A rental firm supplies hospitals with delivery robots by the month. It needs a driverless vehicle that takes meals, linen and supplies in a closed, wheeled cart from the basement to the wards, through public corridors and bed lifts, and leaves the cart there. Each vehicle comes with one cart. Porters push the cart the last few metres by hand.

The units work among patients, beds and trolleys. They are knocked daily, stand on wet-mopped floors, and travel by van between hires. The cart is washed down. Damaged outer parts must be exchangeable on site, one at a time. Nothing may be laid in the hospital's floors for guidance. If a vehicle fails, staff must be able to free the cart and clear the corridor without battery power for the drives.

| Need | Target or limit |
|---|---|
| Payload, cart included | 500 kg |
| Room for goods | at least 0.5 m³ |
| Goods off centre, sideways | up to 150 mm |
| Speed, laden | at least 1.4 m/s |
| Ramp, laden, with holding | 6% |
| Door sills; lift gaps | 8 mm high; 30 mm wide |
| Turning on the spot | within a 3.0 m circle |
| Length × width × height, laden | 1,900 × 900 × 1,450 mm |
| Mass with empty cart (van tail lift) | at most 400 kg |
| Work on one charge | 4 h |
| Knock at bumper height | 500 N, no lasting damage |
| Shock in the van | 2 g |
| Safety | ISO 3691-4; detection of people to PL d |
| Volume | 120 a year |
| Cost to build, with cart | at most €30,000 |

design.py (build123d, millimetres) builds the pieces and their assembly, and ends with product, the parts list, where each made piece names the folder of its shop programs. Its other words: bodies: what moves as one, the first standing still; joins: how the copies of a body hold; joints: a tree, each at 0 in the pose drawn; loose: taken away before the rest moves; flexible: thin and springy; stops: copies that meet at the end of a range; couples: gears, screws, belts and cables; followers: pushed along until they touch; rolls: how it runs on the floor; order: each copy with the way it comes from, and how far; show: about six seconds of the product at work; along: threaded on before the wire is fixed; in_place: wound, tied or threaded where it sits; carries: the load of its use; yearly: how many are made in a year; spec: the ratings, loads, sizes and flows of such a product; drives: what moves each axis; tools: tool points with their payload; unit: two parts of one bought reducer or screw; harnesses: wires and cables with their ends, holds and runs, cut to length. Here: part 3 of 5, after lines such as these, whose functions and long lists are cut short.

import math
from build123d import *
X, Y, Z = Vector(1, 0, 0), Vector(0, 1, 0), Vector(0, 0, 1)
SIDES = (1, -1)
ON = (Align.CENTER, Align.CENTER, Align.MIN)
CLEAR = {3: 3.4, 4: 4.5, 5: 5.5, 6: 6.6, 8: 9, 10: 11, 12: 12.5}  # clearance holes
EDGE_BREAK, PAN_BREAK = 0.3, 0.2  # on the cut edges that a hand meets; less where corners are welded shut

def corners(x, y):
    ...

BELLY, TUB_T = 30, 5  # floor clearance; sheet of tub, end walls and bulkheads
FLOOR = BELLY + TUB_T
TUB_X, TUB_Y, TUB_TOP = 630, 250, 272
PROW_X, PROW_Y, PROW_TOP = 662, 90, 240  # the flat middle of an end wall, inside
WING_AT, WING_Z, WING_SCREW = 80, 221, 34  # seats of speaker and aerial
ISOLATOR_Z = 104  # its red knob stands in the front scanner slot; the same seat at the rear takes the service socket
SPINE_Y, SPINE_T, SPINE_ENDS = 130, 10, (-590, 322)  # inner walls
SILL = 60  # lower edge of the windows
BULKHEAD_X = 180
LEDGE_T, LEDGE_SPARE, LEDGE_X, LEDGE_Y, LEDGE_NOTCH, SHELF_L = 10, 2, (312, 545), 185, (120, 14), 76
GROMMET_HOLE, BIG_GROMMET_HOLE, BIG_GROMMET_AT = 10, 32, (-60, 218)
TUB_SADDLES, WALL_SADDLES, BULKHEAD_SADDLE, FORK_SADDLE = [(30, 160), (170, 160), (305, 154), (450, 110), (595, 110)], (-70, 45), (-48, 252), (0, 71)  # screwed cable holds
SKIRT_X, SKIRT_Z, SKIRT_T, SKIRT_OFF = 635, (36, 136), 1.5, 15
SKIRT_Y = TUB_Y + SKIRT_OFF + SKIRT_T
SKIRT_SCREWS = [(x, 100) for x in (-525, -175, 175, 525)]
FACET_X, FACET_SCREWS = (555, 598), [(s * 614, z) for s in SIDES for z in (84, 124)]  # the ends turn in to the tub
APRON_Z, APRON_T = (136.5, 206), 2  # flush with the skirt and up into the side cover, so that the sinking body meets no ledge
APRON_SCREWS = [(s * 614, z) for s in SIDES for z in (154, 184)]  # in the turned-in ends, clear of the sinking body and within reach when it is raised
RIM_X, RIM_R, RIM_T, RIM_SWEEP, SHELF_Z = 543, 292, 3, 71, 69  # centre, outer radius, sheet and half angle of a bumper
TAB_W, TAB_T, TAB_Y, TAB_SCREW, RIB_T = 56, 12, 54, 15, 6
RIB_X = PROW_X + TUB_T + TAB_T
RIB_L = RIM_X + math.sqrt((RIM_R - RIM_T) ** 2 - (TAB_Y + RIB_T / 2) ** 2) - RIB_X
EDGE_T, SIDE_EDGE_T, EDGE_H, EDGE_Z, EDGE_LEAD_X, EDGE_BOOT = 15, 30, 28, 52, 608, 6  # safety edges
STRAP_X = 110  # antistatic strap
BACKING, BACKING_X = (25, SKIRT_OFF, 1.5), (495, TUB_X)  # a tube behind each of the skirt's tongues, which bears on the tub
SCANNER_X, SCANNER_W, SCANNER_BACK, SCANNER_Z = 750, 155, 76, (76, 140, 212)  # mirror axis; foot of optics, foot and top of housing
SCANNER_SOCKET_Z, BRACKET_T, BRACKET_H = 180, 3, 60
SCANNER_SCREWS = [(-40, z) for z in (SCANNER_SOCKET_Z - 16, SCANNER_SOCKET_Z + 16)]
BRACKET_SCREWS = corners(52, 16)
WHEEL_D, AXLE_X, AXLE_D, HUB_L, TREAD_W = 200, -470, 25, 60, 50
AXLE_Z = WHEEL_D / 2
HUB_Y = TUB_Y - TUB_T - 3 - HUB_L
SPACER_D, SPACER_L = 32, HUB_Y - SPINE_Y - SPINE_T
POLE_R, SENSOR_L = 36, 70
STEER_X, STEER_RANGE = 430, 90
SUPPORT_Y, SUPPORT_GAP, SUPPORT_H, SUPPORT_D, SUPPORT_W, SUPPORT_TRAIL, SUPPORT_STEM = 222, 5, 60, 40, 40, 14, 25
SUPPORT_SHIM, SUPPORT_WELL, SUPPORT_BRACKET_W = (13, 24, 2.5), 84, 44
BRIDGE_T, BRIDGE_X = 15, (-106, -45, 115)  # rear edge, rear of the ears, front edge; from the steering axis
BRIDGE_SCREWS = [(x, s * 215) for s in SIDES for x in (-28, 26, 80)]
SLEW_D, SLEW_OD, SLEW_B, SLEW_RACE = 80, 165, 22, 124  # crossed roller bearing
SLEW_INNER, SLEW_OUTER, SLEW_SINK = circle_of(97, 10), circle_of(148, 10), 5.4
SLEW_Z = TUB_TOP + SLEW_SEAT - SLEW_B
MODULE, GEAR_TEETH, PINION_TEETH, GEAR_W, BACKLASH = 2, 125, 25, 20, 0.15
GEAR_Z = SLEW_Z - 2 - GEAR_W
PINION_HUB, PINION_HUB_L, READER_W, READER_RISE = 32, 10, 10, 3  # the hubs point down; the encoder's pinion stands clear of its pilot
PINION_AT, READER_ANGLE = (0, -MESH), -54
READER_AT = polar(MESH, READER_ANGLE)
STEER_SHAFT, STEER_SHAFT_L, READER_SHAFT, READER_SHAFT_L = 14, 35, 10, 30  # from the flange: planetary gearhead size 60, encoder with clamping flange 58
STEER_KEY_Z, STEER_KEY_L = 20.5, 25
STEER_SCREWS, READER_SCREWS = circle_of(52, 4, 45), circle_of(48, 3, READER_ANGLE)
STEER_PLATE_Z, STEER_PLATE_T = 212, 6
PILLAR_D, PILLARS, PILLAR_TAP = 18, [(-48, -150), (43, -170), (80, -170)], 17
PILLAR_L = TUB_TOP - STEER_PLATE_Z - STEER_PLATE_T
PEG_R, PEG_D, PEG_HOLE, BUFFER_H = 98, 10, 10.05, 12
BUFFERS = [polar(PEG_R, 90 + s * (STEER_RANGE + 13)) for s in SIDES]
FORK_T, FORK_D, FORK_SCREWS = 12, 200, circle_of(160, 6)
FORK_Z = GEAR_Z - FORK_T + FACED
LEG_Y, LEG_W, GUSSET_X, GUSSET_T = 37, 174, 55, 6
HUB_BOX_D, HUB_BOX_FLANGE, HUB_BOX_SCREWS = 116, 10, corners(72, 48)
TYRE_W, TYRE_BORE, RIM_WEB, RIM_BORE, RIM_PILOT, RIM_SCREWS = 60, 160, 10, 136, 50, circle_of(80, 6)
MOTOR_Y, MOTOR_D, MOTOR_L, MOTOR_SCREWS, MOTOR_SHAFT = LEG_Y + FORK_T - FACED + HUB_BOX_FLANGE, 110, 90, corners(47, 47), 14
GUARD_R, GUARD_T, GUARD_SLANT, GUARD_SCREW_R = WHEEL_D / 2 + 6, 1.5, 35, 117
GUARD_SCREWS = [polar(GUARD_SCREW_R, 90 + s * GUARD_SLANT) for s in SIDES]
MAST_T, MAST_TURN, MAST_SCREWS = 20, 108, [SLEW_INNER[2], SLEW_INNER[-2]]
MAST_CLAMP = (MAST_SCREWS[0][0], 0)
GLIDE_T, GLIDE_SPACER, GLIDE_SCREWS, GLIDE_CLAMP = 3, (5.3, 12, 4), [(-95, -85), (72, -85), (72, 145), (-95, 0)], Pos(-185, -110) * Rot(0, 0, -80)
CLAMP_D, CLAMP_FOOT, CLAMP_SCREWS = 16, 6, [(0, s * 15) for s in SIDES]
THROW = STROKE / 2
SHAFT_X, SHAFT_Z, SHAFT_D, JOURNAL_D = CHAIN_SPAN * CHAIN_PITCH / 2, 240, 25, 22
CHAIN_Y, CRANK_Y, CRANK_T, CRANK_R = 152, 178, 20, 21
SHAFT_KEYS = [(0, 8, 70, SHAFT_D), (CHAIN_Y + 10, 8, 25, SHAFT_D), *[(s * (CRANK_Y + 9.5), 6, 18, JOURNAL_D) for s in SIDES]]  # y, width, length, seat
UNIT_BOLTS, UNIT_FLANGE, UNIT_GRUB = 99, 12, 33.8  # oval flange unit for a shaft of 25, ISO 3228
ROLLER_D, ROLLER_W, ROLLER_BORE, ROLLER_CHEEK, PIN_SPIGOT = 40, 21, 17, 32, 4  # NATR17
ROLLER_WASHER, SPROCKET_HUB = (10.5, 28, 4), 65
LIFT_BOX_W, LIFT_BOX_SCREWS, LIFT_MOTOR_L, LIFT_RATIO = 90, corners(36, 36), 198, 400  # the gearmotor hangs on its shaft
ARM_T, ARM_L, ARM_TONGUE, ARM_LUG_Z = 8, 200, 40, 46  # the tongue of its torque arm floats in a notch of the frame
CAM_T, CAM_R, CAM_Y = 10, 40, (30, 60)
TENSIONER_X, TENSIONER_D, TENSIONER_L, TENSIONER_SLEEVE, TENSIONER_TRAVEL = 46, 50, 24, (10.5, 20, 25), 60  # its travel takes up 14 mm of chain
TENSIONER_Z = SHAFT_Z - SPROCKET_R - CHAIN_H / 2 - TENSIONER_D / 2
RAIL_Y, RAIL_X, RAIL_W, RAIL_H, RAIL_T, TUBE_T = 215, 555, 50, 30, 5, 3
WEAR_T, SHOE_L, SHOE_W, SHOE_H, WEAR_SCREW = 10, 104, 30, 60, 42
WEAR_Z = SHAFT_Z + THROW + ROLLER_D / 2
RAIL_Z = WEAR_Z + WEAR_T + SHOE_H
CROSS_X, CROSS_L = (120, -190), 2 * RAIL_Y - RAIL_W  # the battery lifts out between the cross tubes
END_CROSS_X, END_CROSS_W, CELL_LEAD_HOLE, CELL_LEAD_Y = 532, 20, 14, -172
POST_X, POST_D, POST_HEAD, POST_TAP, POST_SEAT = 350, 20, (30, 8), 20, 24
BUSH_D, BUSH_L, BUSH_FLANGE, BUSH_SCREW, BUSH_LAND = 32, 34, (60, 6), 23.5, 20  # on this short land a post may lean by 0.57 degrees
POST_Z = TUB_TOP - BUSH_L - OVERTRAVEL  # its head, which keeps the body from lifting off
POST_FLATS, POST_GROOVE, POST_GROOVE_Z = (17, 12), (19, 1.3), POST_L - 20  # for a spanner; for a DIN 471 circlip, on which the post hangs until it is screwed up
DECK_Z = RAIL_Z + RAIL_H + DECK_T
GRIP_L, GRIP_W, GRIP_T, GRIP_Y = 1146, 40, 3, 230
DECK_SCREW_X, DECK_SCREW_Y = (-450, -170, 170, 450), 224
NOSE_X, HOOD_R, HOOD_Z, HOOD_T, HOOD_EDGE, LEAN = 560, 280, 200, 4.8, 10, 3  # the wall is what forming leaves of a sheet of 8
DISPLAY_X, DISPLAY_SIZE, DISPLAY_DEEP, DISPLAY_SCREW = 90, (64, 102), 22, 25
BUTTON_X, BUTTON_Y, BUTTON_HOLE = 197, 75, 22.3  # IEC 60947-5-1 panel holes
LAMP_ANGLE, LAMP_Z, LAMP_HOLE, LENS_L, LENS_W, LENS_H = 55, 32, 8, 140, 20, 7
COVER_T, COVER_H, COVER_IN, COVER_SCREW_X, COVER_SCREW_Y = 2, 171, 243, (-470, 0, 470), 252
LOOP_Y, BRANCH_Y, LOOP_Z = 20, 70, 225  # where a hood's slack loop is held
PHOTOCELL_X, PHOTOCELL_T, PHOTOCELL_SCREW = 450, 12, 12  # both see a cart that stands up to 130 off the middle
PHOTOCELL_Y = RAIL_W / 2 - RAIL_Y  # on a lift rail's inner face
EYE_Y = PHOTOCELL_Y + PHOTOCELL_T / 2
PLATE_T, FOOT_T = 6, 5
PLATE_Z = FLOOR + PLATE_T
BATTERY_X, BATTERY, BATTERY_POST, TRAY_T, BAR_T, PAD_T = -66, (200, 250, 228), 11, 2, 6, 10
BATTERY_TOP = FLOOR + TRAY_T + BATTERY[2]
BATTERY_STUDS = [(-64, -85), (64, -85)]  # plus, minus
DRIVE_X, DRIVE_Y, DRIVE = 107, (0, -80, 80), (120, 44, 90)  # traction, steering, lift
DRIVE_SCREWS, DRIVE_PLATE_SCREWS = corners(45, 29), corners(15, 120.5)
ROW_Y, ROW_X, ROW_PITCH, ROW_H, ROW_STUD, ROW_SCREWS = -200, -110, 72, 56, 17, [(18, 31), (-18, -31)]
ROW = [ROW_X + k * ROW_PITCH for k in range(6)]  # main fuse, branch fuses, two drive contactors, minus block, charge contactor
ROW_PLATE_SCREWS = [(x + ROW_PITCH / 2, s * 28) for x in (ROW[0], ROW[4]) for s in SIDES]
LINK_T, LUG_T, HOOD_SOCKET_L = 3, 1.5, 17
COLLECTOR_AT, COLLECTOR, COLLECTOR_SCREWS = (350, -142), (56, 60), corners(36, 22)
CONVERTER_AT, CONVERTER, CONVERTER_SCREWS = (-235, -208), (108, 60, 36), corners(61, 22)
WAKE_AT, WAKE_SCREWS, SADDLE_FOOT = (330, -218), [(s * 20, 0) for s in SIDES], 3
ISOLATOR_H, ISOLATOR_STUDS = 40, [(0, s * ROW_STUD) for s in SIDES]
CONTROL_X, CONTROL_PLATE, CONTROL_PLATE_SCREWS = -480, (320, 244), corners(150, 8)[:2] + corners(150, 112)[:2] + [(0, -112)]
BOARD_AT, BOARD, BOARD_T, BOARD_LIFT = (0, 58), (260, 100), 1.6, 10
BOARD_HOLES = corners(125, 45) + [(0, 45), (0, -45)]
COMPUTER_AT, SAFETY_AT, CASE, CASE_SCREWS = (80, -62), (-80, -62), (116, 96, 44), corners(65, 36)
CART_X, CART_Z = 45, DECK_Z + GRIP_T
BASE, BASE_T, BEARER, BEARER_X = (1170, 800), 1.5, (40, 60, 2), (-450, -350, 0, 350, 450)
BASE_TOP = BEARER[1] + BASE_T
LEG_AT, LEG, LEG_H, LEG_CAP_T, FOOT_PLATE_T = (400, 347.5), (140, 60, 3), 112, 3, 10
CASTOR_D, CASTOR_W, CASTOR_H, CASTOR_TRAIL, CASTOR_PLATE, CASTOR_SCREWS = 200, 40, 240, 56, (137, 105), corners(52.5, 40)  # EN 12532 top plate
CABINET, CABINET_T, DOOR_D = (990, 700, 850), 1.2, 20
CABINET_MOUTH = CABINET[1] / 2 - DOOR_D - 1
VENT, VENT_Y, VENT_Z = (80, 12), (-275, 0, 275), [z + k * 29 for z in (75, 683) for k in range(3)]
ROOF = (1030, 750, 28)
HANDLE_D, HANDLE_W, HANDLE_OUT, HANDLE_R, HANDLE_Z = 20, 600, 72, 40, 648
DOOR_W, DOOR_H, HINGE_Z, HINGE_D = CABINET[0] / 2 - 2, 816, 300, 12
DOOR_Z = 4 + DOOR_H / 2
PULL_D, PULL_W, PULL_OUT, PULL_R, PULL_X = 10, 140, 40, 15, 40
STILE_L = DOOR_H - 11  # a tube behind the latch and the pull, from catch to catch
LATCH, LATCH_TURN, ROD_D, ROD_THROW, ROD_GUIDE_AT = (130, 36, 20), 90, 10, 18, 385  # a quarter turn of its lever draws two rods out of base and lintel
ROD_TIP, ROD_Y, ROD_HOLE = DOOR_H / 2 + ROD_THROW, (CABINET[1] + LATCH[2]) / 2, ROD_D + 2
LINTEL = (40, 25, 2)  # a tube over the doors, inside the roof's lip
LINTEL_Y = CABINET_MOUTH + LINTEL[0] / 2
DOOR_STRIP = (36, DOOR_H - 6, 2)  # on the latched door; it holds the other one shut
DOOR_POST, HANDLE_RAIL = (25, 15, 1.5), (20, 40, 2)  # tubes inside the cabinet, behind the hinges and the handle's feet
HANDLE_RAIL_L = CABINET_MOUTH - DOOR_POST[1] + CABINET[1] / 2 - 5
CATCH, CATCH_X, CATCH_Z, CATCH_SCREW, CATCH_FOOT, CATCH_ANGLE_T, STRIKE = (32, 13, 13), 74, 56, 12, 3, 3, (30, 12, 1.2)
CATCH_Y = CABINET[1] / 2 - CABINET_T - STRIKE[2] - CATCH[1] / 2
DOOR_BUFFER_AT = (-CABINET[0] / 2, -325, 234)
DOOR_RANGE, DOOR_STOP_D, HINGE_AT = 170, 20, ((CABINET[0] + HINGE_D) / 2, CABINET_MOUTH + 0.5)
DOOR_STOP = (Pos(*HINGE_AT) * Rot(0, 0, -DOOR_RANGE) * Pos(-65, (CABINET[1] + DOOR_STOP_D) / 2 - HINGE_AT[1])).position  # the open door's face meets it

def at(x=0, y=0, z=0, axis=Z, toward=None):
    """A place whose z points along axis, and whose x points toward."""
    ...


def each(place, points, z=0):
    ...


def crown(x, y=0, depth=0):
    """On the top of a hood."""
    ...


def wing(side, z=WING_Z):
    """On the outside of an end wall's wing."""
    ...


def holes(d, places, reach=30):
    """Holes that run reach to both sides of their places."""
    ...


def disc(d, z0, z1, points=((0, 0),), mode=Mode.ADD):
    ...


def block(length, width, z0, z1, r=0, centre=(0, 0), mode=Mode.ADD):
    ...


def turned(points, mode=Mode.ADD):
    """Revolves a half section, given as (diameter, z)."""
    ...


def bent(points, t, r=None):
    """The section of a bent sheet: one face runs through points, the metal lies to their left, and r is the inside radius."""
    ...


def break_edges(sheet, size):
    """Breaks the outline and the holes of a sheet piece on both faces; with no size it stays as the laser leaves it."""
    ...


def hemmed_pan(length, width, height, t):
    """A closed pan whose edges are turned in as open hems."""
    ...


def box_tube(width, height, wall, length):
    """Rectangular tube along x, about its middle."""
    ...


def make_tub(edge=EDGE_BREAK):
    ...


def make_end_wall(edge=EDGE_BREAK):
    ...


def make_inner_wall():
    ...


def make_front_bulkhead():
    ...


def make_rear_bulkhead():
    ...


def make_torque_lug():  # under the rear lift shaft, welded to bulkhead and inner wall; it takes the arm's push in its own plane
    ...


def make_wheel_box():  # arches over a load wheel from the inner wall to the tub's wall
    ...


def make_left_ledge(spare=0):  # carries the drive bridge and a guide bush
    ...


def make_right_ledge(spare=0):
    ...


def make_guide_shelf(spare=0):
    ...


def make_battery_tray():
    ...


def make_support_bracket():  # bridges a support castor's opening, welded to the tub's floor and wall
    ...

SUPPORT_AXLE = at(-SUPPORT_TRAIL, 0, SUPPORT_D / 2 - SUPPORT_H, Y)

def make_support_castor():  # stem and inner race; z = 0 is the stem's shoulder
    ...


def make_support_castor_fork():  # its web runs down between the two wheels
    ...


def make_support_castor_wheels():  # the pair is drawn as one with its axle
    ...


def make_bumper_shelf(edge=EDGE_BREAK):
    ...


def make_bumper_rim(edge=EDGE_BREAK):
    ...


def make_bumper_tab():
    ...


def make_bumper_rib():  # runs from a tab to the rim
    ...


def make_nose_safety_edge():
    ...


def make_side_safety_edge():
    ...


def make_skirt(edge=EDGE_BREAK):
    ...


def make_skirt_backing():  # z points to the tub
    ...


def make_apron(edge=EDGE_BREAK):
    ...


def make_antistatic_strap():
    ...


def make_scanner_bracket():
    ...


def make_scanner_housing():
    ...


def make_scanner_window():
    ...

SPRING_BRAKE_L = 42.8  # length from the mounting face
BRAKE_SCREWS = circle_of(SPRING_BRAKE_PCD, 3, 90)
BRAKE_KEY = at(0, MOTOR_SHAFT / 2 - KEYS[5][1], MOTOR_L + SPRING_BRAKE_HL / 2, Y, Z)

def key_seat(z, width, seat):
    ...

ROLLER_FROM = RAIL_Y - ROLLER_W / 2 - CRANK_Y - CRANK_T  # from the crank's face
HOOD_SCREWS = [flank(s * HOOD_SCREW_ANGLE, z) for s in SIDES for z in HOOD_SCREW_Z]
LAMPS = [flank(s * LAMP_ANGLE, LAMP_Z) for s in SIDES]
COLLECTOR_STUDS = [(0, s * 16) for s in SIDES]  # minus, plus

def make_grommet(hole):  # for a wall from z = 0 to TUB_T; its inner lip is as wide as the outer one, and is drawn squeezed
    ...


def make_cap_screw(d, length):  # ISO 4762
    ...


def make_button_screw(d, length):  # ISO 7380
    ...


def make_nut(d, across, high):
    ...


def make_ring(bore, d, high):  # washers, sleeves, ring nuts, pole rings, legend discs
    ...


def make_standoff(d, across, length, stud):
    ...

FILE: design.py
def make_castor_wheel():
    w = CASTOR_W / 2
    half = [(20.06, w + 5), (50, w + 5), (58, w - 6), (146, w - 8), (156, w), (CASTOR_D - 16, w), (CASTOR_D - 4, w - 4), (CASTOR_D, w - 10)]
    with BuildPart() as wheel:
        turned([(d, -z) for d, z in half] + half[::-1])
    return wheel.part


def make_cabinet_shell(edge=EDGE_BREAK):  # back and both ends in one sheet
    x, y = CABINET[0] / 2, CABINET[1] / 2
    with BuildPart() as shell:
        extrude(bent([(-x, CABINET_MOUTH), (-x, -y), (x, -y), (x, CABINET_MOUTH)], CABINET_T, 3), amount=CABINET[2])
        with BuildSketch(Plane.YZ):
            with Locations(*[(u, z) for u in VENT_Y for z in VENT_Z]):
                SlotOverall(*VENT)
        extrude(amount=x, both=True, mode=Mode.SUBTRACT)
        holes(CLEAR[6], [at(*DOOR_BUFFER_AT, X)], 3)
        break_edges(shell, edge)
    return shell.part


def make_door_post():
    with BuildPart() as post:
        box_tube(*DOOR_POST, CABINET[2])
    return post.part


def make_lintel():
    with BuildPart() as lintel:
        box_tube(*LINTEL, CABINET[0])
        holes(ROD_HOLE, [(PULL_X, ROD_Y - LINTEL_Y, -LINTEL[1] / 2)], 5)
    return lintel.part


def make_door_stile():
    with BuildPart() as stile:
        box_tube(*DOOR_POST, STILE_L)
    return stile.part


def make_handle_rail():
    with BuildPart() as rail:
        box_tube(*HANDLE_RAIL, HANDLE_RAIL_L)
    return rail.part


CATCH_SCREWS = [(s * CATCH_X + k * CATCH_SCREW, 0) for s in SIDES for k in SIDES]


def make_catch_angle():  # one on the cabinet's floor and one under its roof; they reach past the doors' flanges
    with BuildPart() as angle:
        extrude(Plane.YZ * bent([(6, CATCH_Z), (-27, CATCH_Z), (-27, 0)], CATCH_ANGLE_T), amount=CATCH_X + CATCH[0] / 2 + 2, both=True)
        block(2 * CATCH_X - CATCH[0] - 4, 44, 0, CATCH_Z, 3, (0, 9), Mode.SUBTRACT)  # the doors' meeting edges close into this
        holes(3, each(at(), CATCH_SCREWS, CATCH_Z), 6)
    return angle.part


def make_magnetic_catch():  # its poles face +y
    with BuildPart() as catch:
        block(*CATCH[:2], 0, CATCH_FOOT, 2)
        block(15, CATCH[1], CATCH_FOOT, CATCH[2])
        with BuildSketch():  # it is slid up to its strike plate
            with GridLocations(2 * CATCH_SCREW, 0, 2, 1):
                SlotOverall(6, 3.5, rotation=90)
        extrude(amount=CATCH_FOOT, mode=Mode.SUBTRACT)
    return catch.part


def make_cabinet_roof(edge=PAN_BREAK):  # lies face down
    with BuildPart() as roof:
        hemmed_pan(*ROOF, CABINET_T)
        break_edges(roof, edge)
    return roof.part


def make_cabinet_door(edge=PAN_BREAK):
    with BuildPart() as door:
        hemmed_pan(DOOR_W, DOOR_H, DOOR_D, CABINET_T)
        break_edges(door, edge)
    return door.part


def make_door_strip(edge=EDGE_BREAK):
    with BuildPart() as strip:
        block(*DOOR_STRIP[:2], 0, DOOR_STRIP[2], 6)
        break_edges(strip, edge)
    return strip.part


# The door latch stands about its spindle, with z out of the door and x along a rod
ROD_AXIS = at(z=LATCH[2] / 2, axis=X)


def make_latch_case():  # it goes over the rods' racks
    with BuildPart() as case:
        block(*LATCH[:2], 0, LATCH[2], 6)
        fillet(case.edges().group_by(Axis.Z)[-1], 2)
        block(LATCH[0] - 10, 30.2, 0, LATCH[2] - 2, mode=Mode.SUBTRACT)
        block(LATCH[0], ROD_D + 0.2, 0, LATCH[2] / 2, mode=Mode.SUBTRACT)
        holes(ROD_D + 0.2, [ROD_AXIS], LATCH[0])
        holes(12.1, [(0, 0, LATCH[2])], 5)
    return case.part


def make_latch_lever():  # with its pinion; it hangs down when the door is shut
    with BuildPart() as lever:
        block(125, 22, 36, 44, 10, (-50, 0))
        fillet(lever.edges().filter_by(Plane.XY), 2.5)
        turned([(0, 2.1), (22, 2.1), (22, LATCH[2] - 2.1), (12, LATCH[2] - 2.1), (12, LATCH[2] + 0.1), (16, LATCH[2] + 0.1), (16, 36), (0, 36)])
    return lever.part


def make_latch_rod():  # its rack is cranked round the pinion
    with BuildPart() as rod:
        with Locations(ROD_AXIS * Pos(0, 0, 40)):
            Cylinder(ROD_D / 2, ROD_TIP - 40, align=ON)
        chamfer(rod.edges().sort_by(Axis.X)[-1], 3)
        block(6, 21, 4, 16, centre=(39, -4.5))
        block(48, 3.5, 4, 16, centre=(18, -13.25))
    return rod.part


def make_latch_rod_guide():
    with BuildPart() as guide:
        block(16, 20, 0, LATCH[2] - 2, 3)
        holes(ROD_D + 0.2, [ROD_AXIS])
    return guide.part


def bow(d, wall, width, out, r):
    with BuildLine(mode=Mode.PRIVATE) as way:
        FilletPolyline((-width / 2, 0, 0), (-width / 2, 0, out), (width / 2, 0, out), (width / 2, 0, 0), radius=r)
    with BuildSketch() as section:
        with Locations((-width / 2, 0)):
            Circle(d / 2)
            if wall:
                Circle(d / 2 - wall, mode=Mode.SUBTRACT)
    sweep(section.sketch, way.wire())


def make_push_handle():
    with BuildPart() as handle:
        bow(HANDLE_D, 2, HANDLE_W, HANDLE_OUT, HANDLE_R)
    return handle.part


def make_door_pull():
    with BuildPart() as pull:
        bow(PULL_D, 0, PULL_W, PULL_OUT, PULL_R)
    return pull.part


def make_hinge_fixed_leaf():
    with BuildPart() as leaf:
        block(3, 30, -30, 30, centre=(1.5 - HINGE_D / 2, -15.5))
        disc(HINGE_D, -30, 30)
        Box(2 * HINGE_D, HINGE_D + 1, 20.2, mode=Mode.SUBTRACT)
        disc(6, -30, 30)
    return leaf.part


def make_hinge_door_leaf():
    with BuildPart() as leaf:
        block(3, 11, -30, 30, centre=(1.5 - HINGE_D / 2, 12))
        block(3, 7, -10, 10, centre=(1.5 - HINGE_D / 2, 4))
        disc(HINGE_D, -10, 10)
        holes(6.1, [(0, 0)])
    return leaf.part


def make_flat(length, width, t, r=2):
    with BuildPart() as flat:
        block(length, width, 0, t, r)
    return flat.part


def make_leg_cap():  # keeps the wash water out
    return make_flat(LEG[0] + 6, LEG[1] + 6, LEG_CAP_T, 6)


def make_card_plate():
    return make_flat(136, 72, 3, 4)


def make_tag_plate():
    with BuildPart() as plate:
        block(60, 170, 0, 2, 4)
        holes(10, [(0, 70)])
    return plate.part


def make_door_buffer():  # its threaded insert is moulded in
    with BuildPart() as buffer:
        turned([(0, 0), (32, 0), (24, 8), (24, 34), (30, 36), (30, 52), (24, 56), (0, 56)])
        holes(6, [(0, 0)], 9)
    return buffer.part


def make_door_stop():
    with BuildPart() as stop:
        disc(DOOR_STOP_D, 0, 20)
        fillet(stop.edges().sort_by(Axis.Z)[-1], 1.5)
        disc(6, -18, 0)
    return stop.part


# ---------------------------------------------------------------- Where the copies stand
ENDS = [Location(), Rot(0, 0, 180)]  # front and rear, or left and right
SHAFTS = [at(s * SHAFT_X, 0, SHAFT_Z, Y, -Z) for s in (-1, 1)]  # rear, front
CRANKS = [at(x, s * CRANK_Y, SHAFT_Z, Y * s, -Z) for x in (-SHAFT_X, SHAFT_X) for s in SIDES]
UNITS = [at(x, s * SPINE_Y, SHAFT_Z, -Y * s, X * s) for x in (-SHAFT_X, SHAFT_X) for s in SIDES]
PINS = [p * Pos(-THROW, 0, CRANK_T) for p in CRANKS]
UNIT_EARS = [p * Pos(s * UNIT_BOLTS / 2, 0, UNIT_FLANGE) for p in UNITS for s in SIDES]
CAMS = [at(SHAFT_X, y, SHAFT_Z, Y, -X * s) for y, s in zip(CAM_Y, SIDES)]  # raised, lowered
SHOES = [(x, s * RAIL_Y) for x in (-SHAFT_X, SHAFT_X) for s in SIDES]
POSTS = corners(POST_X, RAIL_Y)
HUBS = [at(AXLE_X, s * HUB_Y, AXLE_Z, Y * s) for s in SIDES]
SUPPORTS = [at(STEER_X, s * SUPPORT_Y, SUPPORT_GAP + SUPPORT_H) for s in SIDES]
STEER, DOWN = Pos(STEER_X, 0, 0), Rot(180, 0, 0)
DRIVE_AXLE = at(STEER_X, 0, AXLE_Z, Y)
BRAKE_SEAT = DRIVE_AXLE * Pos(0, 0, MOTOR_Y + MOTOR_L)
GEAR_MESH = lambda angle: Rot(0, 0, angle + 180 + (angle * GEAR_TEETH + 180) / PINION_TEETH)  # puts a pinion's teeth into the gear's gaps
PINION = STEER * Pos(*PINION_AT, GEAR_Z) * GEAR_MESH(-90)
READER = STEER * Pos(*READER_AT, GEAR_Z) * GEAR_MESH(READER_ANGLE)
PINION_TOP, READER_TOP = PINION * Pos(0, 0, GEAR_W) * DOWN, READER * Pos(0, 0, READER_RISE + READER_W) * DOWN
MAST, GLIDE = STEER * Pos(0, 0, SLEW_Z + SLEW_B) * Rot(0, 0, MAST_TURN), STEER * Pos(0, 0, TUB_TOP + BRIDGE_T + GLIDE_SPACER[2])
CLAMPS = [MAST * Pos(*MAST_CLAMP, MAST_T), GLIDE * Pos(0, 0, GLIDE_T) * GLIDE_CLAMP]
TORQUE_ARM = at(-SHAFT_X, -LIFT_BOX_W / 2, SHAFT_Z, -Y)
LIFT_BOX = at(-SHAFT_X, 0, SHAFT_Z, X, -Z)  # the motor points to the rear hood
TENSIONER = at(TENSIONER_X, SPINE_Y + SPINE_T, TENSIONER_Z, Y)
HOOD = Pos(NOSE_X, 0, HOOD_Z)
DISPLAY = HOOD * crown(DISPLAY_X)
PHOTOCELL = at(PHOTOCELL_X, PHOTOCELL_Y, RAIL_Z + RAIL_H / 2, Y, -X)
CONTROL = Pos(CONTROL_X, 0, PLATE_Z)
FLOOR_FIXINGS = [*each(at(DRIVE_X, 0, PLATE_Z), DRIVE_PLATE_SCREWS), *each(at(0, ROW_Y, PLATE_Z), ROW_PLATE_SCREWS), *each(CONTROL, CONTROL_PLATE_SCREWS), *each(at(*CONVERTER_AT, PLATE_Z), CONVERTER_SCREWS)]
HOOD_SOCKET = at(PROW_X, 72, PROW_TOP - 20, -X)
FRONT_WALL, REAR_WALL = [end * Pos(PROW_X, 0, 0) for end in ENDS]
KNOB, SERVICE = [wall * wing(1, ISOLATOR_Z) for wall in (FRONT_WALL, REAR_WALL)]
ISOLATOR = KNOB * at(z=-TUB_T, axis=-Z)
CART = Pos(CART_X, 0, CART_Z)
CABINET_FLOOR = CART * Pos(0, 0, BASE_TOP)
CASTORS = each(CART, [(x * LEG_AT[0], y * LEG_AT[1]) for x in SIDES for y in SIDES], -LEG_CAP_T - LEG_H - FOOT_PLATE_T)  # two swivel, two fixed
CASTOR_AXLES = [p * at(trail, 0, CASTOR_D / 2 - CASTOR_H, Y) for p, trail in zip(CASTORS, (CASTOR_TRAIL, CASTOR_TRAIL, 0, 0))]
HINGES = [CABINET_FLOOR * at(s * HINGE_AT[0], HINGE_AT[1], DOOR_Z + k * HINGE_Z, Z * s, X * s) for s in SIDES for k in SIDES]
CATCH_ANGLES = [CABINET_FLOOR * at(0, CATCH_Y, z, Z * s, X * s) for z, s in zip((0, CABINET[2]), SIDES)]
DOOR_STOPS = each(CABINET_FLOOR, [(s * DOOR_STOP.X, DOOR_STOP.Y) for s in SIDES])
LATCH_RODS = [CABINET_FLOOR * at(PULL_X, CABINET[1] / 2, DOOR_Z, Y, Z * s) for s in SIDES]  # upper, lower
SENSOR_FACES = [at(AXLE_X, s * (HUB_Y - 1), AXLE_Z + POLE_R, -Y * s) for s in SIDES]
SWITCH_FACES = [at(SHAFT_X - CAM_R - 2, y, SHAFT_Z, -X) for y in CAM_Y]


def both(*places):
    """At both ends, or on both sides."""
    return [end * p for end in ENDS for p in places]


def from_below(places):
    return [p * DOWN for p in places]


def raised(places, z):
    return [p * Pos(0, 0, z) for p in places]


def in_row(*numbers):
    return [at(ROW[k], ROW_Y, PLATE_Z) for k in numbers]


STUDS = {  # the power terminals that take cable lugs
    **dict(zip(("battery+", "battery-"), each(at(BATTERY_X), BATTERY_STUDS, BATTERY_TOP + BATTERY_POST))),
    **dict(zip(("collector-", "collector+"), each(at(*COLLECTOR_AT), COLLECTOR_STUDS, FLOOR + 30))),
    **{name: in_row(k)[0] * Pos(s * ROW_STUD, 0, ROW_H) for name, k, s in (("main in", 0, -1), ("main out", 0, 1), ("branch", 1, -1), ("drives+", 3, 1), ("minus a", 4, -1), ("minus b", 4, 1), ("charge out", 5, -1), ("charge in", 5, 1))},
    "fused+": in_row(2)[0] * Pos(-ROW_STUD, 0, ROW_H + LINK_T),
    **dict(zip(("isolator in", "isolator out"), each(ISOLATOR, ISOLATOR_STUDS, ISOLATOR_H))),
}
BUSBAR_STUDS = [in_row(k)[0] * Pos(s * ROW_STUD, 0, ROW_H + LINK_T) for k, s in ((1, 1), (2, 1), (3, -1))]
TRUNK_PITCH, TRUNK = 125, [f"trunk {k}" for k in range(1, 8)]
TRUNK_X = [k * TRUNK_PITCH - 230 for k in range(len(TRUNK))]

TIES = {  # cable tie mounts: what each sticks on, and where
    **{name: ("Tub-1", at(x, 222, FLOOR)) for name, x in zip(TRUNK[:-2], TRUNK_X)},
    **{name: ("Tub-1", at(x, TUB_Y - TUB_T, z, -Y)) for name, x, z in zip(TRUNK[-2:], TRUNK_X[-2:], (108, 76))},  # over the support castor
    **{f"bus {k}": ("Tub-1", at(x, 180, FLOOR)) for k, x in enumerate((-210, -100, 10), 1)},
    **{f"row {k}": ("Tub-1", at(x, -150.5, FLOOR)) for k, x in enumerate((-190, *[ROW[n] + ROW_PITCH / 2 for n in (0, 1, 3, 4)]), 1)},
    "riser": ("Tub-1", at(590, TUB_Y - TUB_T, 125, -Y, Z)),
    **{name: ("Tub-1", at(s * 620, s * 138, FLOOR, Z, Y)) for name, s in zip(("nose edge", "side edge"), SIDES)},
    "encoder tie": ("Tub-1", at(440, TUB_T - TUB_Y, 156, Y)),
    "steering": ("Inner wall-2", at(252, -SPINE_Y, 172, Y)),
    "aerial": ("Inner wall-2", at(-495, -SPINE_Y, 185, Y)),
    "speaker": ("Inner wall-1", at(-495, SPINE_Y, 185, -Y)),
    **{name: ("Inner wall-2", at(BATTERY_X + x, -SPINE_Y - SPINE_T, 245, -Y, Z)) for name, (x, _) in zip(("plus tie", "minus tie"), BATTERY_STUDS)},
    **{f"lift {k}": ("Inner wall-1", at(x, SPINE_Y + SPINE_T, 115, Y)) for k, x in enumerate((-175, 25), 1)},
    "lift motor": ("Inner wall-1", at(-372, SPINE_Y, 172, -Y, X - 2 * Z)),
    "brake plug": ("Front bulkhead-1", at(BULKHEAD_X, 50, 200, -X, -Y)),
    "front loop": ("End wall-1", at(PROW_X, 0, LOOP_Z, -X)),
    **{f"nose plug {k}": (f"End wall-{k}", at(s * PROW_X, 55, 76, -X * s, -Y)) for k, s in enumerate(SIDES, 1)},
    **{f"side plug {k}": ("Tub-1", end * at(x, 185, FLOOR, Z, Y)) for k, (end, x) in enumerate(zip(ENDS, (564, EDGE_LEAD_X)), 1)},
    "rear loop": ("End wall-2", at(-PROW_X, 0, LOOP_Z, X)),
    **{f"{name} shelf {k}": (f"Bumper shelf-{n}", end * at(x, 0, SHELF_Z, -Z)) for n, (name, end) in enumerate(zip(("front", "rear"), ENDS), 1) for k, x in enumerate((710, 790), 1)},
    **{f"{name.lower()} hood {k}": (f"{name} hood-1", end * HOOD * crown(x, y, HOOD_T + 0.06) * at(axis=-Z, toward=along))
       for name, end in zip(("Front", "Rear"), ENDS) for k, (x, y, along) in enumerate(((85, 125, X), (145, 175, Y), (145, 40, Y), (145, -40, Y), (145, -175, Y)), 1)},
}
SADDLES = {  # screwed tie mounts, for heavy and for moving wires
    **{f"main {k}": ("Tub-1", at(x, TUB_T - TUB_Y, z, Y)) for k, (x, z) in enumerate(TUB_SADDLES, 1)},
    **{f"{name} wall {k}": (f"End wall-{n}", wall * at(0, y, ISOLATOR_Z, -X)) for n, name, wall in ((1, "front", FRONT_WALL), (2, "rear", REAR_WALL)) for k, y in enumerate(WALL_SADDLES, 1)},
    "bulkhead": ("Front bulkhead-1", at(BULKHEAD_X, *BULKHEAD_SADDLE, -X, 2 * Y - Z)),
    "fork": ("Fork top-1", STEER * at(*FORK_SADDLE, FORK_Z, -Z, Y)),
}

PLACES = {
    "Tub": [Location()],
    "End wall": both(Pos(PROW_X, 0, 0)),
    "Inner wall": [at(0, y, 0, -Y) for y in (SPINE_Y + SPINE_T, -SPINE_Y)],
    "Front bulkhead": [at(BULKHEAD_X, 0, 0, X)],
    "Rear bulkhead": [at(-BULKHEAD_X - TUB_T, 0, 0, X)],
    "Left ledge": [at(POST_X, RAIL_Y, TUB_TOP - LEDGE_T)],
    "Right ledge": [at(POST_X, -RAIL_Y, TUB_TOP - LEDGE_T)],
    "Guide shelf": [at(-POST_X, s * RAIL_Y, TUB_TOP - LEDGE_T, Z, X * s) for s in SIDES],
    "Torque lug": [at(-SHAFT_X, 0, ARM_LUG_Z)],
    "Wheel box": [at(AXLE_X, s * (SPINE_Y + SPINE_T + TUB_Y - TUB_T) / 2) for s in SIDES],
    "Apron": both(at(0, SKIRT_Y, 0, -Y)),
    "Apron screw": both(*[at(x, TUB_Y + APRON_T, z, Y) for x, z in APRON_SCREWS]),
    "Battery tray": [at(BATTERY_X, 0, FLOOR)],
    "Support bracket": [at(STEER_X, s * SUPPORT_Y, 0, Z, X * s) for s in SIDES],
    "Support castor": SUPPORTS,
    "Support castor fork": SUPPORTS,
    "Support castor wheels": [p * SUPPORT_AXLE for p in SUPPORTS],
    "Support shim": SUPPORTS,
    "Support nut": raised(SUPPORTS, SUPPORT_SHIM[2] + TUB_T),
    "Bumper shelf": both(at(RIM_X, 0, SHELF_Z)),
    "Bumper rim": both(at(RIM_X)),
    "Bumper tab": both(*[at(PROW_X + TUB_T, s * TAB_Y, EDGE_Z, X) for s in SIDES]),
    "Bumper rib": both(*[at(RIB_X + RIB_L / 2, s * TAB_Y - RIB_T / 2, (SHELF_Z + SKIRT_Z[0]) / 2, Y) for s in SIDES]),
    "Bumper screw": both(*[at(PROW_X, s * TAB_Y + k * TAB_SCREW, EDGE_Z, -X) for s in SIDES for k in SIDES]),
    "Nose safety edge": both(at(RIM_X, 0, EDGE_Z)),
    "Skirt standoff": both(*[at(x, TUB_Y, z, Y) for x, z in SKIRT_SCREWS]),
    "Skirt": both(at(0, SKIRT_Y, 0, -Y)),
    "Skirt backing": both(*[at(s * sum(BACKING_X) / 2, TUB_Y + SKIRT_OFF / 2, EDGE_Z + 4, -Y, X * s) for s in SIDES]),
    "Skirt screw": both(*[at(x, SKIRT_Y, z, Y) for x, z in SKIRT_SCREWS]),
    "Skirt end screw": both(*[at(x, TUB_Y + SKIRT_T, z, Y) for x, z in FACET_SCREWS]),
    "Side safety edge": both(at(0, SKIRT_Y, EDGE_Z)),
    "Grommet": both(at(PROW_X, 0, EDGE_Z, X), at(EDGE_LEAD_X, TUB_Y - TUB_T, EDGE_Z + 4, Y)),
    "Bulkhead grommet": [at(BULKHEAD_X, *BIG_GROMMET_AT, X)],
    "Antistatic strap": [at(STRAP_X, TUB_Y, SILL, Y, -X)],
    "Strap screw": [at(STRAP_X, TUB_Y + 3, SILL, Y)],
    "Scanner bracket": both(at(PROW_X + TUB_T, 0, SCANNER_SOCKET_Z)),
    "Scanner bracket screw": both(*each(at(PROW_X + TUB_T + BRACKET_T, 0, SCANNER_SOCKET_Z, X), BRACKET_SCREWS)),
    "Laser scanner": both(at(SCANNER_X)),
    "Scanner window": both(at(SCANNER_X)),
    "Scanner screw": both(*[at(SCANNER_X + x, s * (SCANNER_W / 2 + BRACKET_T), z, Y * s) for s in SIDES for x, z in SCANNER_SCREWS]),
    "Load wheel centre": HUBS,
    "Load wheel tread": HUBS,
    "Load wheel bearings": HUBS,
    "Pole ring": [p * Pos(0, 0, 1) for p in HUBS],
    "Axle": [p * at(z=HUB_L, axis=-Z) for p in HUBS],
    "Axle spacer": [p * Pos(0, 0, -SPACER_L) for p in HUBS],
    "Axle washer": [at(AXLE_X, s * SPINE_Y, AXLE_Z, -Y * s) for s in SIDES],
    "Axle screw": [at(AXLE_X, s * (SPINE_Y - 3), AXLE_Z, -Y * s) for s in SIDES],
    "Wheel encoder": SENSOR_FACES,
    "Lift switch": SWITCH_FACES,
    "Sensor nut": [at(AXLE_X, s * SPINE_Y, AXLE_Z + POLE_R, -Y * s) for s in SIDES] + [at(BULKHEAD_X, y, SHAFT_Z, -X, Z) for y in CAM_Y],
    "Drive bridge": [at(STEER_X, 0, TUB_TOP)],
    "Bridge screw": each(STEER, BRIDGE_SCREWS, TUB_TOP + BRIDGE_T),
    "Slewing bearing outer ring": [at(STEER_X, 0, SLEW_Z)],
    "Slewing bearing inner ring": [at(STEER_X, 0, SLEW_Z)],
    "Outer ring screw": from_below(each(STEER, SLEW_OUTER, SLEW_Z + SLEW_SINK)),
    "Steering gear": [at(STEER_X, 0, GEAR_Z)],
    "Inner ring screw": from_below(each(STEER, SLEW_INNER, GEAR_Z)),
    "Stop peg": [at(STEER_X, PEG_R, GEAR_Z)],
    "Steering buffer": each(STEER, BUFFERS, TUB_TOP - BUFFER_H + 0.5),
    "Steering buffer sleeve": each(STEER, BUFFERS, TUB_TOP - BUFFER_H),
    "Buffer screw": from_below(each(STEER, BUFFERS, TUB_TOP - BUFFER_H)),
    "Wire mast": [MAST],
    "Mast screw": each(MAST, MAST_SCREWS, MAST_T),
    "Glide plate": [GLIDE],
    "Glide spacer": each(GLIDE, GLIDE_SCREWS, -GLIDE_SPACER[2]),
    "Glide plate screw": each(GLIDE, GLIDE_SCREWS, GLIDE_T),
    "Cable clamp": CLAMPS,
    "Clamp screw": [p for clamp in CLAMPS for p in each(clamp, CLAMP_SCREWS, CLAMP_FOOT)],
    "Fork top": [at(STEER_X, 0, FORK_Z)],
    "Fork leg": [at(STEER_X, LEG_Y + FORK_T, AXLE_Z, -Y)],
    "Fork gusset": [at(STEER_X + x, LEG_Y + FORK_T, FORK_Z, X) for x in (GUSSET_X, -GUSSET_X - GUSSET_T)],
    "Fork screw": from_below(each(STEER, FORK_SCREWS, FORK_Z)),
    "Mudguard": [at(STEER_X, 0, AXLE_Z)],
    "Mudguard screw": each(at(STEER_X, LEG_Y, AXLE_Z, -Y), GUARD_SCREWS, GUARD_T),
    "Hub gearbox case": [DRIVE_AXLE],
    "Hub gearbox output": [DRIVE_AXLE],
    "Hub gearbox sun": [DRIVE_AXLE],
    "Gearbox screw": each(DRIVE_AXLE, HUB_BOX_SCREWS, MOTOR_Y),
    "Wheel rim": [DRIVE_AXLE],
    "Drive tyre": [DRIVE_AXLE],
    "Wheel screw": from_below(each(DRIVE_AXLE, RIM_SCREWS, -TYRE_W / 2)),
    "Traction motor stator": [DRIVE_AXLE * Pos(0, 0, MOTOR_Y)],
    "Traction motor rotor": [DRIVE_AXLE * Pos(0, 0, MOTOR_Y)],
    "Motor screw": each(DRIVE_AXLE, MOTOR_SCREWS, MOTOR_Y + 8),
    "Brake key": [DRIVE_AXLE * Pos(0, 0, MOTOR_Y) * BRAKE_KEY],
    "Brake body": [BRAKE_SEAT],
    "Brake plate": [BRAKE_SEAT],
    "Brake rotor": [BRAKE_SEAT],
    "Brake leads": [BRAKE_SEAT],
    "Brake screw": each(BRAKE_SEAT, BRAKE_SCREWS, SPRING_BRAKE_L),
    "Pillar": each(STEER, PILLARS, TUB_TOP - PILLAR_L),
    "Upper pillar screw": each(STEER, PILLARS, TUB_TOP + BRIDGE_T),
    "Lower pillar screw": from_below(each(STEER, PILLARS, STEER_PLATE_Z)),
    "Steering plate": [at(STEER_X, 0, STEER_PLATE_Z)],
    "Steering gearmotor": each(STEER, [PINION_AT], STEER_PLATE_Z),
    "Steering output shaft": [PINION * Pos(0, 0, STEER_PLATE_Z - GEAR_Z)],
    "Steering motor screw": each(STEER * Pos(*PINION_AT), STEER_SCREWS, STEER_PLATE_Z + STEER_PLATE_T),
    "Pinion key": [PINION * key_seat(STEER_PLATE_Z + STEER_KEY_Z - GEAR_Z, 5, STEER_SHAFT)],
    "Steering pinion": [PINION_TOP],
    "Steering encoder": each(STEER, [READER_AT], STEER_PLATE_Z),
    "Steering encoder shaft": [READER * Pos(0, 0, STEER_PLATE_Z - GEAR_Z)],
    "Encoder screw": each(STEER * Pos(*READER_AT), READER_SCREWS, STEER_PLATE_Z + STEER_PLATE_T),
    "Encoder pinion": [READER_TOP],
    "Pinion set screw": [p * at(r + 8, 0, w + PINION_HUB_L / 2, X) for p, r, w in ((PINION_TOP, STEER_SHAFT / 2 + 2, GEAR_W), (READER_TOP, READER_SHAFT / 2 - 1, READER_W))],
    "Lift shaft": SHAFTS,
    "Gearmotor key": [SHAFTS[0] * key_seat(0, 8, SHAFT_D)],
    "Sprocket key": [p * key_seat(SHAFT_KEYS[1][0], 8, SHAFT_D) for p in SHAFTS],
    "Crank key": [p * key_seat(z, width, seat) for p in SHAFTS for z, width, _, seat in SHAFT_KEYS[2:]],
    "Lift gearmotor": [LIFT_BOX],
    "Lift motor shaft": [LIFT_BOX],
    "Lift hollow shaft": SHAFTS[:1],
    "Torque arm": [TORQUE_ARM],
    "Lift motor screw": each(TORQUE_ARM, LIFT_BOX_SCREWS, ARM_T),
    "Flange bearing": UNITS,
    "Flange bearing inner ring": UNITS,
    "Bearing set screw": [p * at(0, SHAFT_D / 2 + 6, UNIT_GRUB, Y) for p in UNITS],
    "Bearing screw": UNIT_EARS,
    "Sprocket": [p * Pos(0, 0, CHAIN_Y) for p in SHAFTS],
    "Chain": [at(0, CHAIN_Y, SHAFT_Z, Y)],
    "Chain tensioner": raised([TENSIONER], 0.5),
    "Tensioner sleeve": [TENSIONER],
    "Tensioner cheek": raised([TENSIONER], TENSIONER_SLEEVE[2]),
    "Tensioner nut": raised([TENSIONER], TENSIONER_SLEEVE[2] + ROLLER_WASHER[2]),
    "Tensioner screw": [TENSIONER * at(z=-SPINE_T, axis=-Z)],
    "Crank": CRANKS,
    "Switch cam": CAMS,
    "Hub set screw": [p * at(JOURNAL_D / 2 + 12.5, 0, CRANK_T / 2, X) for p in CRANKS] + [p * at(SHAFT_D / 2 + 13, 0, CHAIN_Y + 14, X) for p in SHAFTS]
                     + [p * at(-SHAFT_D / 2 - 10, axis=-X) for p in CAMS] + [SHAFTS[0] * at(0, SHAFT_D / 2 + 10, 52, Y)],
    "Crank pin": PINS,
    "Track roller inner ring": raised(PINS, ROLLER_FROM),
    "Track roller": raised(PINS, ROLLER_FROM),
    "Roller washer": raised(PINS, ROLLER_FROM + ROLLER_W),
    "Roller screw": raised(PINS, ROLLER_FROM + ROLLER_W + ROLLER_WASHER[2]),
    "Guide bush": from_below(each(at(), POSTS, TUB_TOP)),
    "Bush screw": [at(x + s * BUSH_SCREW, y, TUB_TOP + BUSH_FLANGE[1]) for x, y in POSTS for s in SIDES],
    "Guide post": each(at(), POSTS, POST_Z),
    "Post circlip": each(at(), POSTS, POST_Z + POST_GROOVE_Z),
    "Post screw": each(at(), POSTS, RAIL_Z + RAIL_T),
    "Lift rail": both(at(0, RAIL_Y, RAIL_Z + RAIL_H / 2)),
    "Cross tube": [at(x, 0, RAIL_Z + RAIL_H / 2, Z, Y) for x in CROSS_X],
    "End cross tube": both(at(END_CROSS_X, 0, RAIL_Z + RAIL_H / 2, Z, Y)),
    "Lift shoe": each(at(), SHOES, RAIL_Z - SHOE_H / 2),
    "Wear plate": each(at(), SHOES, WEAR_Z),
    "Wear plate screw": [at(x + s * WEAR_SCREW, y, WEAR_Z + 0.1, -Z) for x, y in SHOES for s in SIDES],
    "Hood carrier": both(HOOD),
    "Cover bracket": both(*[at(x, 0, HOOD_Z) for x in COVER_SCREW_X]),
    "Side cover": both(at(z=HOOD_Z)),
    "Cover screw": both(*[at(x, COVER_SCREW_Y, HOOD_Z + COVER_H) for x in COVER_SCREW_X]),
    "Deck": [at(0, 0, DECK_Z, -Z)],
    "Deck screw": both(*[at(x, DECK_SCREW_Y, DECK_Z) for x in DECK_SCREW_X]),
    "Deck window": both(at(PHOTOCELL_X, EYE_Y, DECK_Z)),
    "Grip strip": both(at(0, GRIP_Y, DECK_Z)),
    "Front hood": [HOOD],
    "Rear hood": [ENDS[1] * HOOD],
    "Hood screw": both(*[HOOD * p for p in HOOD_SCREWS]),
    "Signal lens": both(*[HOOD * Rot(0, 0, s * LAMP_ANGLE) for s in SIDES]),
    "Signal lamp": both(*[HOOD * p for p in LAMPS]),
    "Display": [DISPLAY],
    "Display glass": [DISPLAY],
    "Display gasket": [DISPLAY],
    "Display clamp": [DISPLAY * Pos(0, 0, -DISPLAY_DEEP)],
    "Display screw": [DISPLAY * at(0, s * DISPLAY_SCREW, -DISPLAY_DEEP - 2, -Z) for s in SIDES],
    "Stop disc": both(HOOD * crown(BUTTON_X)),
    "Stop button": both(HOOD * crown(BUTTON_X, 0, -1)),
    "Front start button": [HOOD * crown(BUTTON_X, -BUTTON_Y)],
    "Rear start button": [ENDS[1] * HOOD * crown(BUTTON_X, -BUTTON_Y)],
    "Key switch": [HOOD * crown(BUTTON_X, BUTTON_Y)],
    "Button nut": [end * HOOD * crown(BUTTON_X, y, HOOD_T + 6.12) for y, ends in ((0, ENDS), (-BUTTON_Y, ENDS), (BUTTON_Y, ENDS[:1])) for end in ends],
    "Cart photocell": both(PHOTOCELL),
    "Photocell screw": both(*each(PHOTOCELL, [(s * PHOTOCELL_SCREW, 0) for s in SIDES], PHOTOCELL_T)),
    "Battery": [at(BATTERY_X, 0, FLOOR + TRAY_T)],
    "Battery pad": [at(BATTERY_X, 0, TUB_TOP)],
    "Battery bar": [at(BATTERY_X, 0, TUB_TOP)],
    "Battery bar screw": [at(BATTERY_X, s * (SPINE_Y + SPINE_T / 2), TUB_TOP + BAR_T) for s in SIDES],
    "Edge guard": [at(BATTERY_X + x, -SPINE_Y - SPINE_T / 2, TUB_TOP) for x, _ in BATTERY_STUDS],
    "Drive plate": [at(DRIVE_X, 0, FLOOR)],
    "Motor controller": [at(DRIVE_X, y, PLATE_Z) for y in DRIVE_Y],
    "Switchgear plate": [at(0, ROW_Y, FLOOR)],
    "Isolator": [ISOLATOR],
    "Isolator screw": each(ISOLATOR, [(s * WING_SCREW, 0) for s in SIDES], 4),
    "Isolator knob": [KNOB],
    "Knob screw": raised([KNOB], 20),
    "Main fuse": in_row(0),
    "Fuse holder": in_row(1),
    "Contactor": in_row(2, 3, 5),
    "Minus block": in_row(4),
    "Busbar": [p * Pos(ROW_PITCH / 2, 0, ROW_H) for p in in_row(1, 2)],
    "Busbar nut": BUSBAR_STUDS,
    "Terminal nut": raised(STUDS.values(), LUG_T),
    "Terminal cap": raised(STUDS.values(), LUG_T) + BUSBAR_STUDS,
    "Charge collector": [at(*COLLECTOR_AT, FLOOR)],
    "Wake fuse": [at(*WAKE_AT, FLOOR)],
    "Wake fuse screw": each(at(*WAKE_AT, FLOOR), WAKE_SCREWS, SADDLE_FOOT),
    "Logic converter": [at(*CONVERTER_AT, FLOOR)],
    "Control plate": [at(CONTROL_X, 0, FLOOR)],
    "Computer": each(CONTROL, [COMPUTER_AT]),
    "Safety controller": each(CONTROL, [SAFETY_AT]),
    "Equipment screw": [p for y in DRIVE_Y for p in each(at(DRIVE_X, y, PLATE_Z), DRIVE_SCREWS, FOOT_T)] + [p for seat in in_row(*range(6)) for p in each(seat, ROW_SCREWS, FOOT_T)]
                       + [p for case in (COMPUTER_AT, SAFETY_AT) for p in each(CONTROL * Pos(*case), CASE_SCREWS, FOOT_T)],
    "Floor screw": FLOOR_FIXINGS,
    "Collector screw": from_below(each(at(*COLLECTOR_AT, FLOOR - 10), COLLECTOR_SCREWS)),
    "Board standoff": each(CONTROL * Pos(*BOARD_AT), BOARD_HOLES),
    "Interface board": each(CONTROL, [BOARD_AT], BOARD_LIFT),
    "Board screw": each(CONTROL * Pos(*BOARD_AT), BOARD_HOLES, BOARD_LIFT + BOARD_T),
    "Speaker": [REAR_WALL * wing(-1)],
    "Aerial": [REAR_WALL * wing(1)],
    "Service socket": [SERVICE],
    "Wing screw": [seat * Pos(k * WING_SCREW, 0, 4) for seat in (REAR_WALL * wing(1), REAR_WALL * wing(-1), SERVICE) for k in SIDES],
    "Hood socket": [HOOD_SOCKET],
    "Tie mount": [place for _, place in TIES.values()],
    "Tie saddle": [place for _, place in SADDLES.values()],
    "Saddle screw": [place * Pos(0, 0, SADDLE_FOOT) for _, place in SADDLES.values()],
    "Cart base": [CABINET_FLOOR * DOWN],
    "Cart bearer": [CART * at(x, 0, BEARER[1] / 2, Z, Y) for x in BEARER_X],
    "Cart leg": [p * at(0, 0, FOOT_PLATE_T + LEG_H / 2, Y, Z) for p in CASTORS],
    "Leg cap": [p * Pos(0, 0, FOOT_PLATE_T + LEG_H) for p in CASTORS],
    "Castor plate": CASTORS,
    "Swivel castor": CASTORS[:2],
    "Swivel castor fork": CASTORS[:2],
    "Swivel castor wheel": CASTOR_AXLES[:2],
    "Fixed castor": CASTORS[2:],
    "Fixed castor wheel": CASTOR_AXLES[2:],
    "Castor screw": from_below([p for castor in CASTORS for p in each(castor, CASTOR_SCREWS, -4)]),
    "Cabinet shell": [CABINET_FLOOR],
    "Door post": [CABINET_FLOOR * at(s * (CABINET[0] / 2 - CABINET_T - DOOR_POST[0] / 2), CABINET_MOUTH - DOOR_POST[1] / 2, CABINET[2] / 2, Y, Z) for s in SIDES],
    "Lintel": [CABINET_FLOOR * at(0, LINTEL_Y, CABINET[2] - LINTEL[1] / 2)],
    "Handle rail": [CABINET_FLOOR * at(CABINET[0] / 2 - CABINET_T - HANDLE_RAIL[0] / 2, CABINET_MOUTH - DOOR_POST[1] - HANDLE_RAIL_L / 2, HANDLE_Z, Z, Y)],
    "Cabinet roof": [CABINET_FLOOR * at(0, 0, CABINET[2] + CABINET_T, -Z)],
    "Push handle": [CABINET_FLOOR * at(CABINET[0] / 2, 0, HANDLE_Z, X)],
    "Card plate": [CABINET_FLOOR * at(274, -CABINET[1] / 2, 744, -Y)],
    "Tag plate": [CART * at(360, -BASE[1] / 2, -40, -Y)],
    "Door buffer": [CABINET_FLOOR * at(*DOOR_BUFFER_AT, -X)],
    "Door buffer screw": [CABINET_FLOOR * at(*DOOR_BUFFER_AT, X) * Pos(0, 0, CABINET_T)],
    "Door stop": DOOR_STOPS,
    "Door stop nut": from_below(raised(DOOR_STOPS, -BASE_T)),
    "Catch angle": CATCH_ANGLES,
    "Magnetic catch": [angle * at(s * CATCH_X, 0, CATCH_Z) for angle in CATCH_ANGLES for s in SIDES],
    "Catch screw": [p for angle in CATCH_ANGLES for p in each(angle, CATCH_SCREWS, CATCH_Z + CATCH_FOOT)],
    "Strike plate": [CABINET_FLOOR * at(s * CATCH_X, CABINET[1] / 2 - CABINET_T, CABINET[2] / 2 + k * ((CABINET[2] - CATCH[2]) / 2 - CATCH_Z), -Y) for s in SIDES for k in SIDES],
    "Cabinet door": [CABINET_FLOOR * at(s * (CABINET[0] - DOOR_W) / 2, CABINET[1] / 2, DOOR_Z, -Y) for s in SIDES],
    "Door stile": [CABINET_FLOOR * at(s * PULL_X, CABINET[1] / 2 - CABINET_T - DOOR_POST[1] / 2, DOOR_Z, Y, Z) for s in SIDES],
    "Door pull": [CABINET_FLOOR * at(-PULL_X, CABINET[1] / 2, DOOR_Z, Y, Z)],
    "Door strip": [CABINET_FLOOR * at(0, CABINET[1] / 2, DOOR_Z, Y)],
    "Latch case": LATCH_RODS[:1],
    "Latch lever": LATCH_RODS[:1],
    "Latch rod": LATCH_RODS,
    "Latch rod guide": [p * Pos(ROD_GUIDE_AT, 0) for p in LATCH_RODS],
    "Hinge fixed leaf": HINGES,
    "Hinge door leaf": HINGES,
}


def placed(name, piece):
    return [place * piece for place in PLACES[name]]


if __name__ == "__main__":
    assembly = Compound(children=[
        *placed("Tub", make_tub()),  # Tub
        *placed("End wall", make_end_wall()),  # End wall
        *placed("Inner wall", make_inner_wall()),  # Inner wall
        *placed("Front bulkhead", make_front_bulkhead()),  # Front bulkhead
        *placed("Rear bulkhead", make_rear_bulkhead()),  # Rear bulkhead
        *placed("Left ledge", make_left_ledge()),  # Left ledge
        *placed("Right ledge", make_right_ledge()),  # Right ledge
        *placed("Guide shelf", make_guide_shelf()),  # Guide shelf
        *placed("Torque lug", make_torque_lug()),  # Torque lug
        *placed("Wheel box", make_wheel_box()),  # Wheel box
        *placed("Apron", make_apron()),  # Apron
        *placed("Apron screw", make_button_screw(4, 6)),  # Apron screw
        *placed("Battery tray", make_battery_tray()),  # Battery tray
        *placed("Support bracket", make_support_bracket()),  # Support bracket

        *placed("Support castor", make_support_castor()),  # Support castor
        *placed("Support castor fork", make_support_castor_fork()),  # Support castor fork
        *placed("Support castor wheels", make_support_castor_wheels()),  # Support castor wheels
        *placed("Support shim", make_ring(*SUPPORT_SHIM)),  # Support shim
        *placed("Support nut", make_nut(12, 18, 10.8)),  # Support nut
        *placed("Bumper shelf", make_bumper_shelf()),  # Bumper shelf
        *placed("Bumper rim", make_bumper_rim()),  # Bumper rim
        *placed("Bumper tab", make_bumper_tab()),  # Bumper tab
        *placed("Bumper rib", make_bumper_rib()),  # Bumper rib
        *placed("Bumper screw", make_cap_screw(8, 16)),  # Bumper screw
        *placed("Nose safety edge", make_nose_safety_edge()),  # Nose safety edge
        *placed("Skirt standoff", make_standoff(5, 8, SKIRT_OFF, 6)),  # Skirt standoff
        *placed("Skirt", make_skirt()),  # Skirt
        *placed("Skirt backing", make_skirt_backing()),  # Skirt backing
        *placed("Skirt screw", make_button_screw(5, 10)),  # Skirt screw
        *placed("Skirt end screw", make_button_screw(4, 6)),  # Skirt end screw
        *placed("Side safety edge", make_side_safety_edge()),  # Side safety edge
        *placed("Grommet", make_grommet(GROMMET_HOLE)),  # Grommet
        *placed("Bulkhead grommet", make_grommet(BIG_GROMMET_HOLE)),  # Bulkhead grommet
        *placed("Antistatic strap", make_antistatic_strap()),  # Antistatic strap
        *placed("Strap screw", make_button_screw(5, 8)),  # Strap screw
        *placed("Scanner bracket", make_scanner_bracket()),  # Scanner bracket
        *placed("Scanner bracket screw", make_button_screw(5, 8)),  # Scanner bracket screw
        *placed("Laser scanner", make_scanner_housing()),  # Laser scanner
        *placed("Scanner window", make_scanner_window()),  # Scanner window
        *placed("Scanner screw", make_button_screw(6, 10)),  # Scanner screw
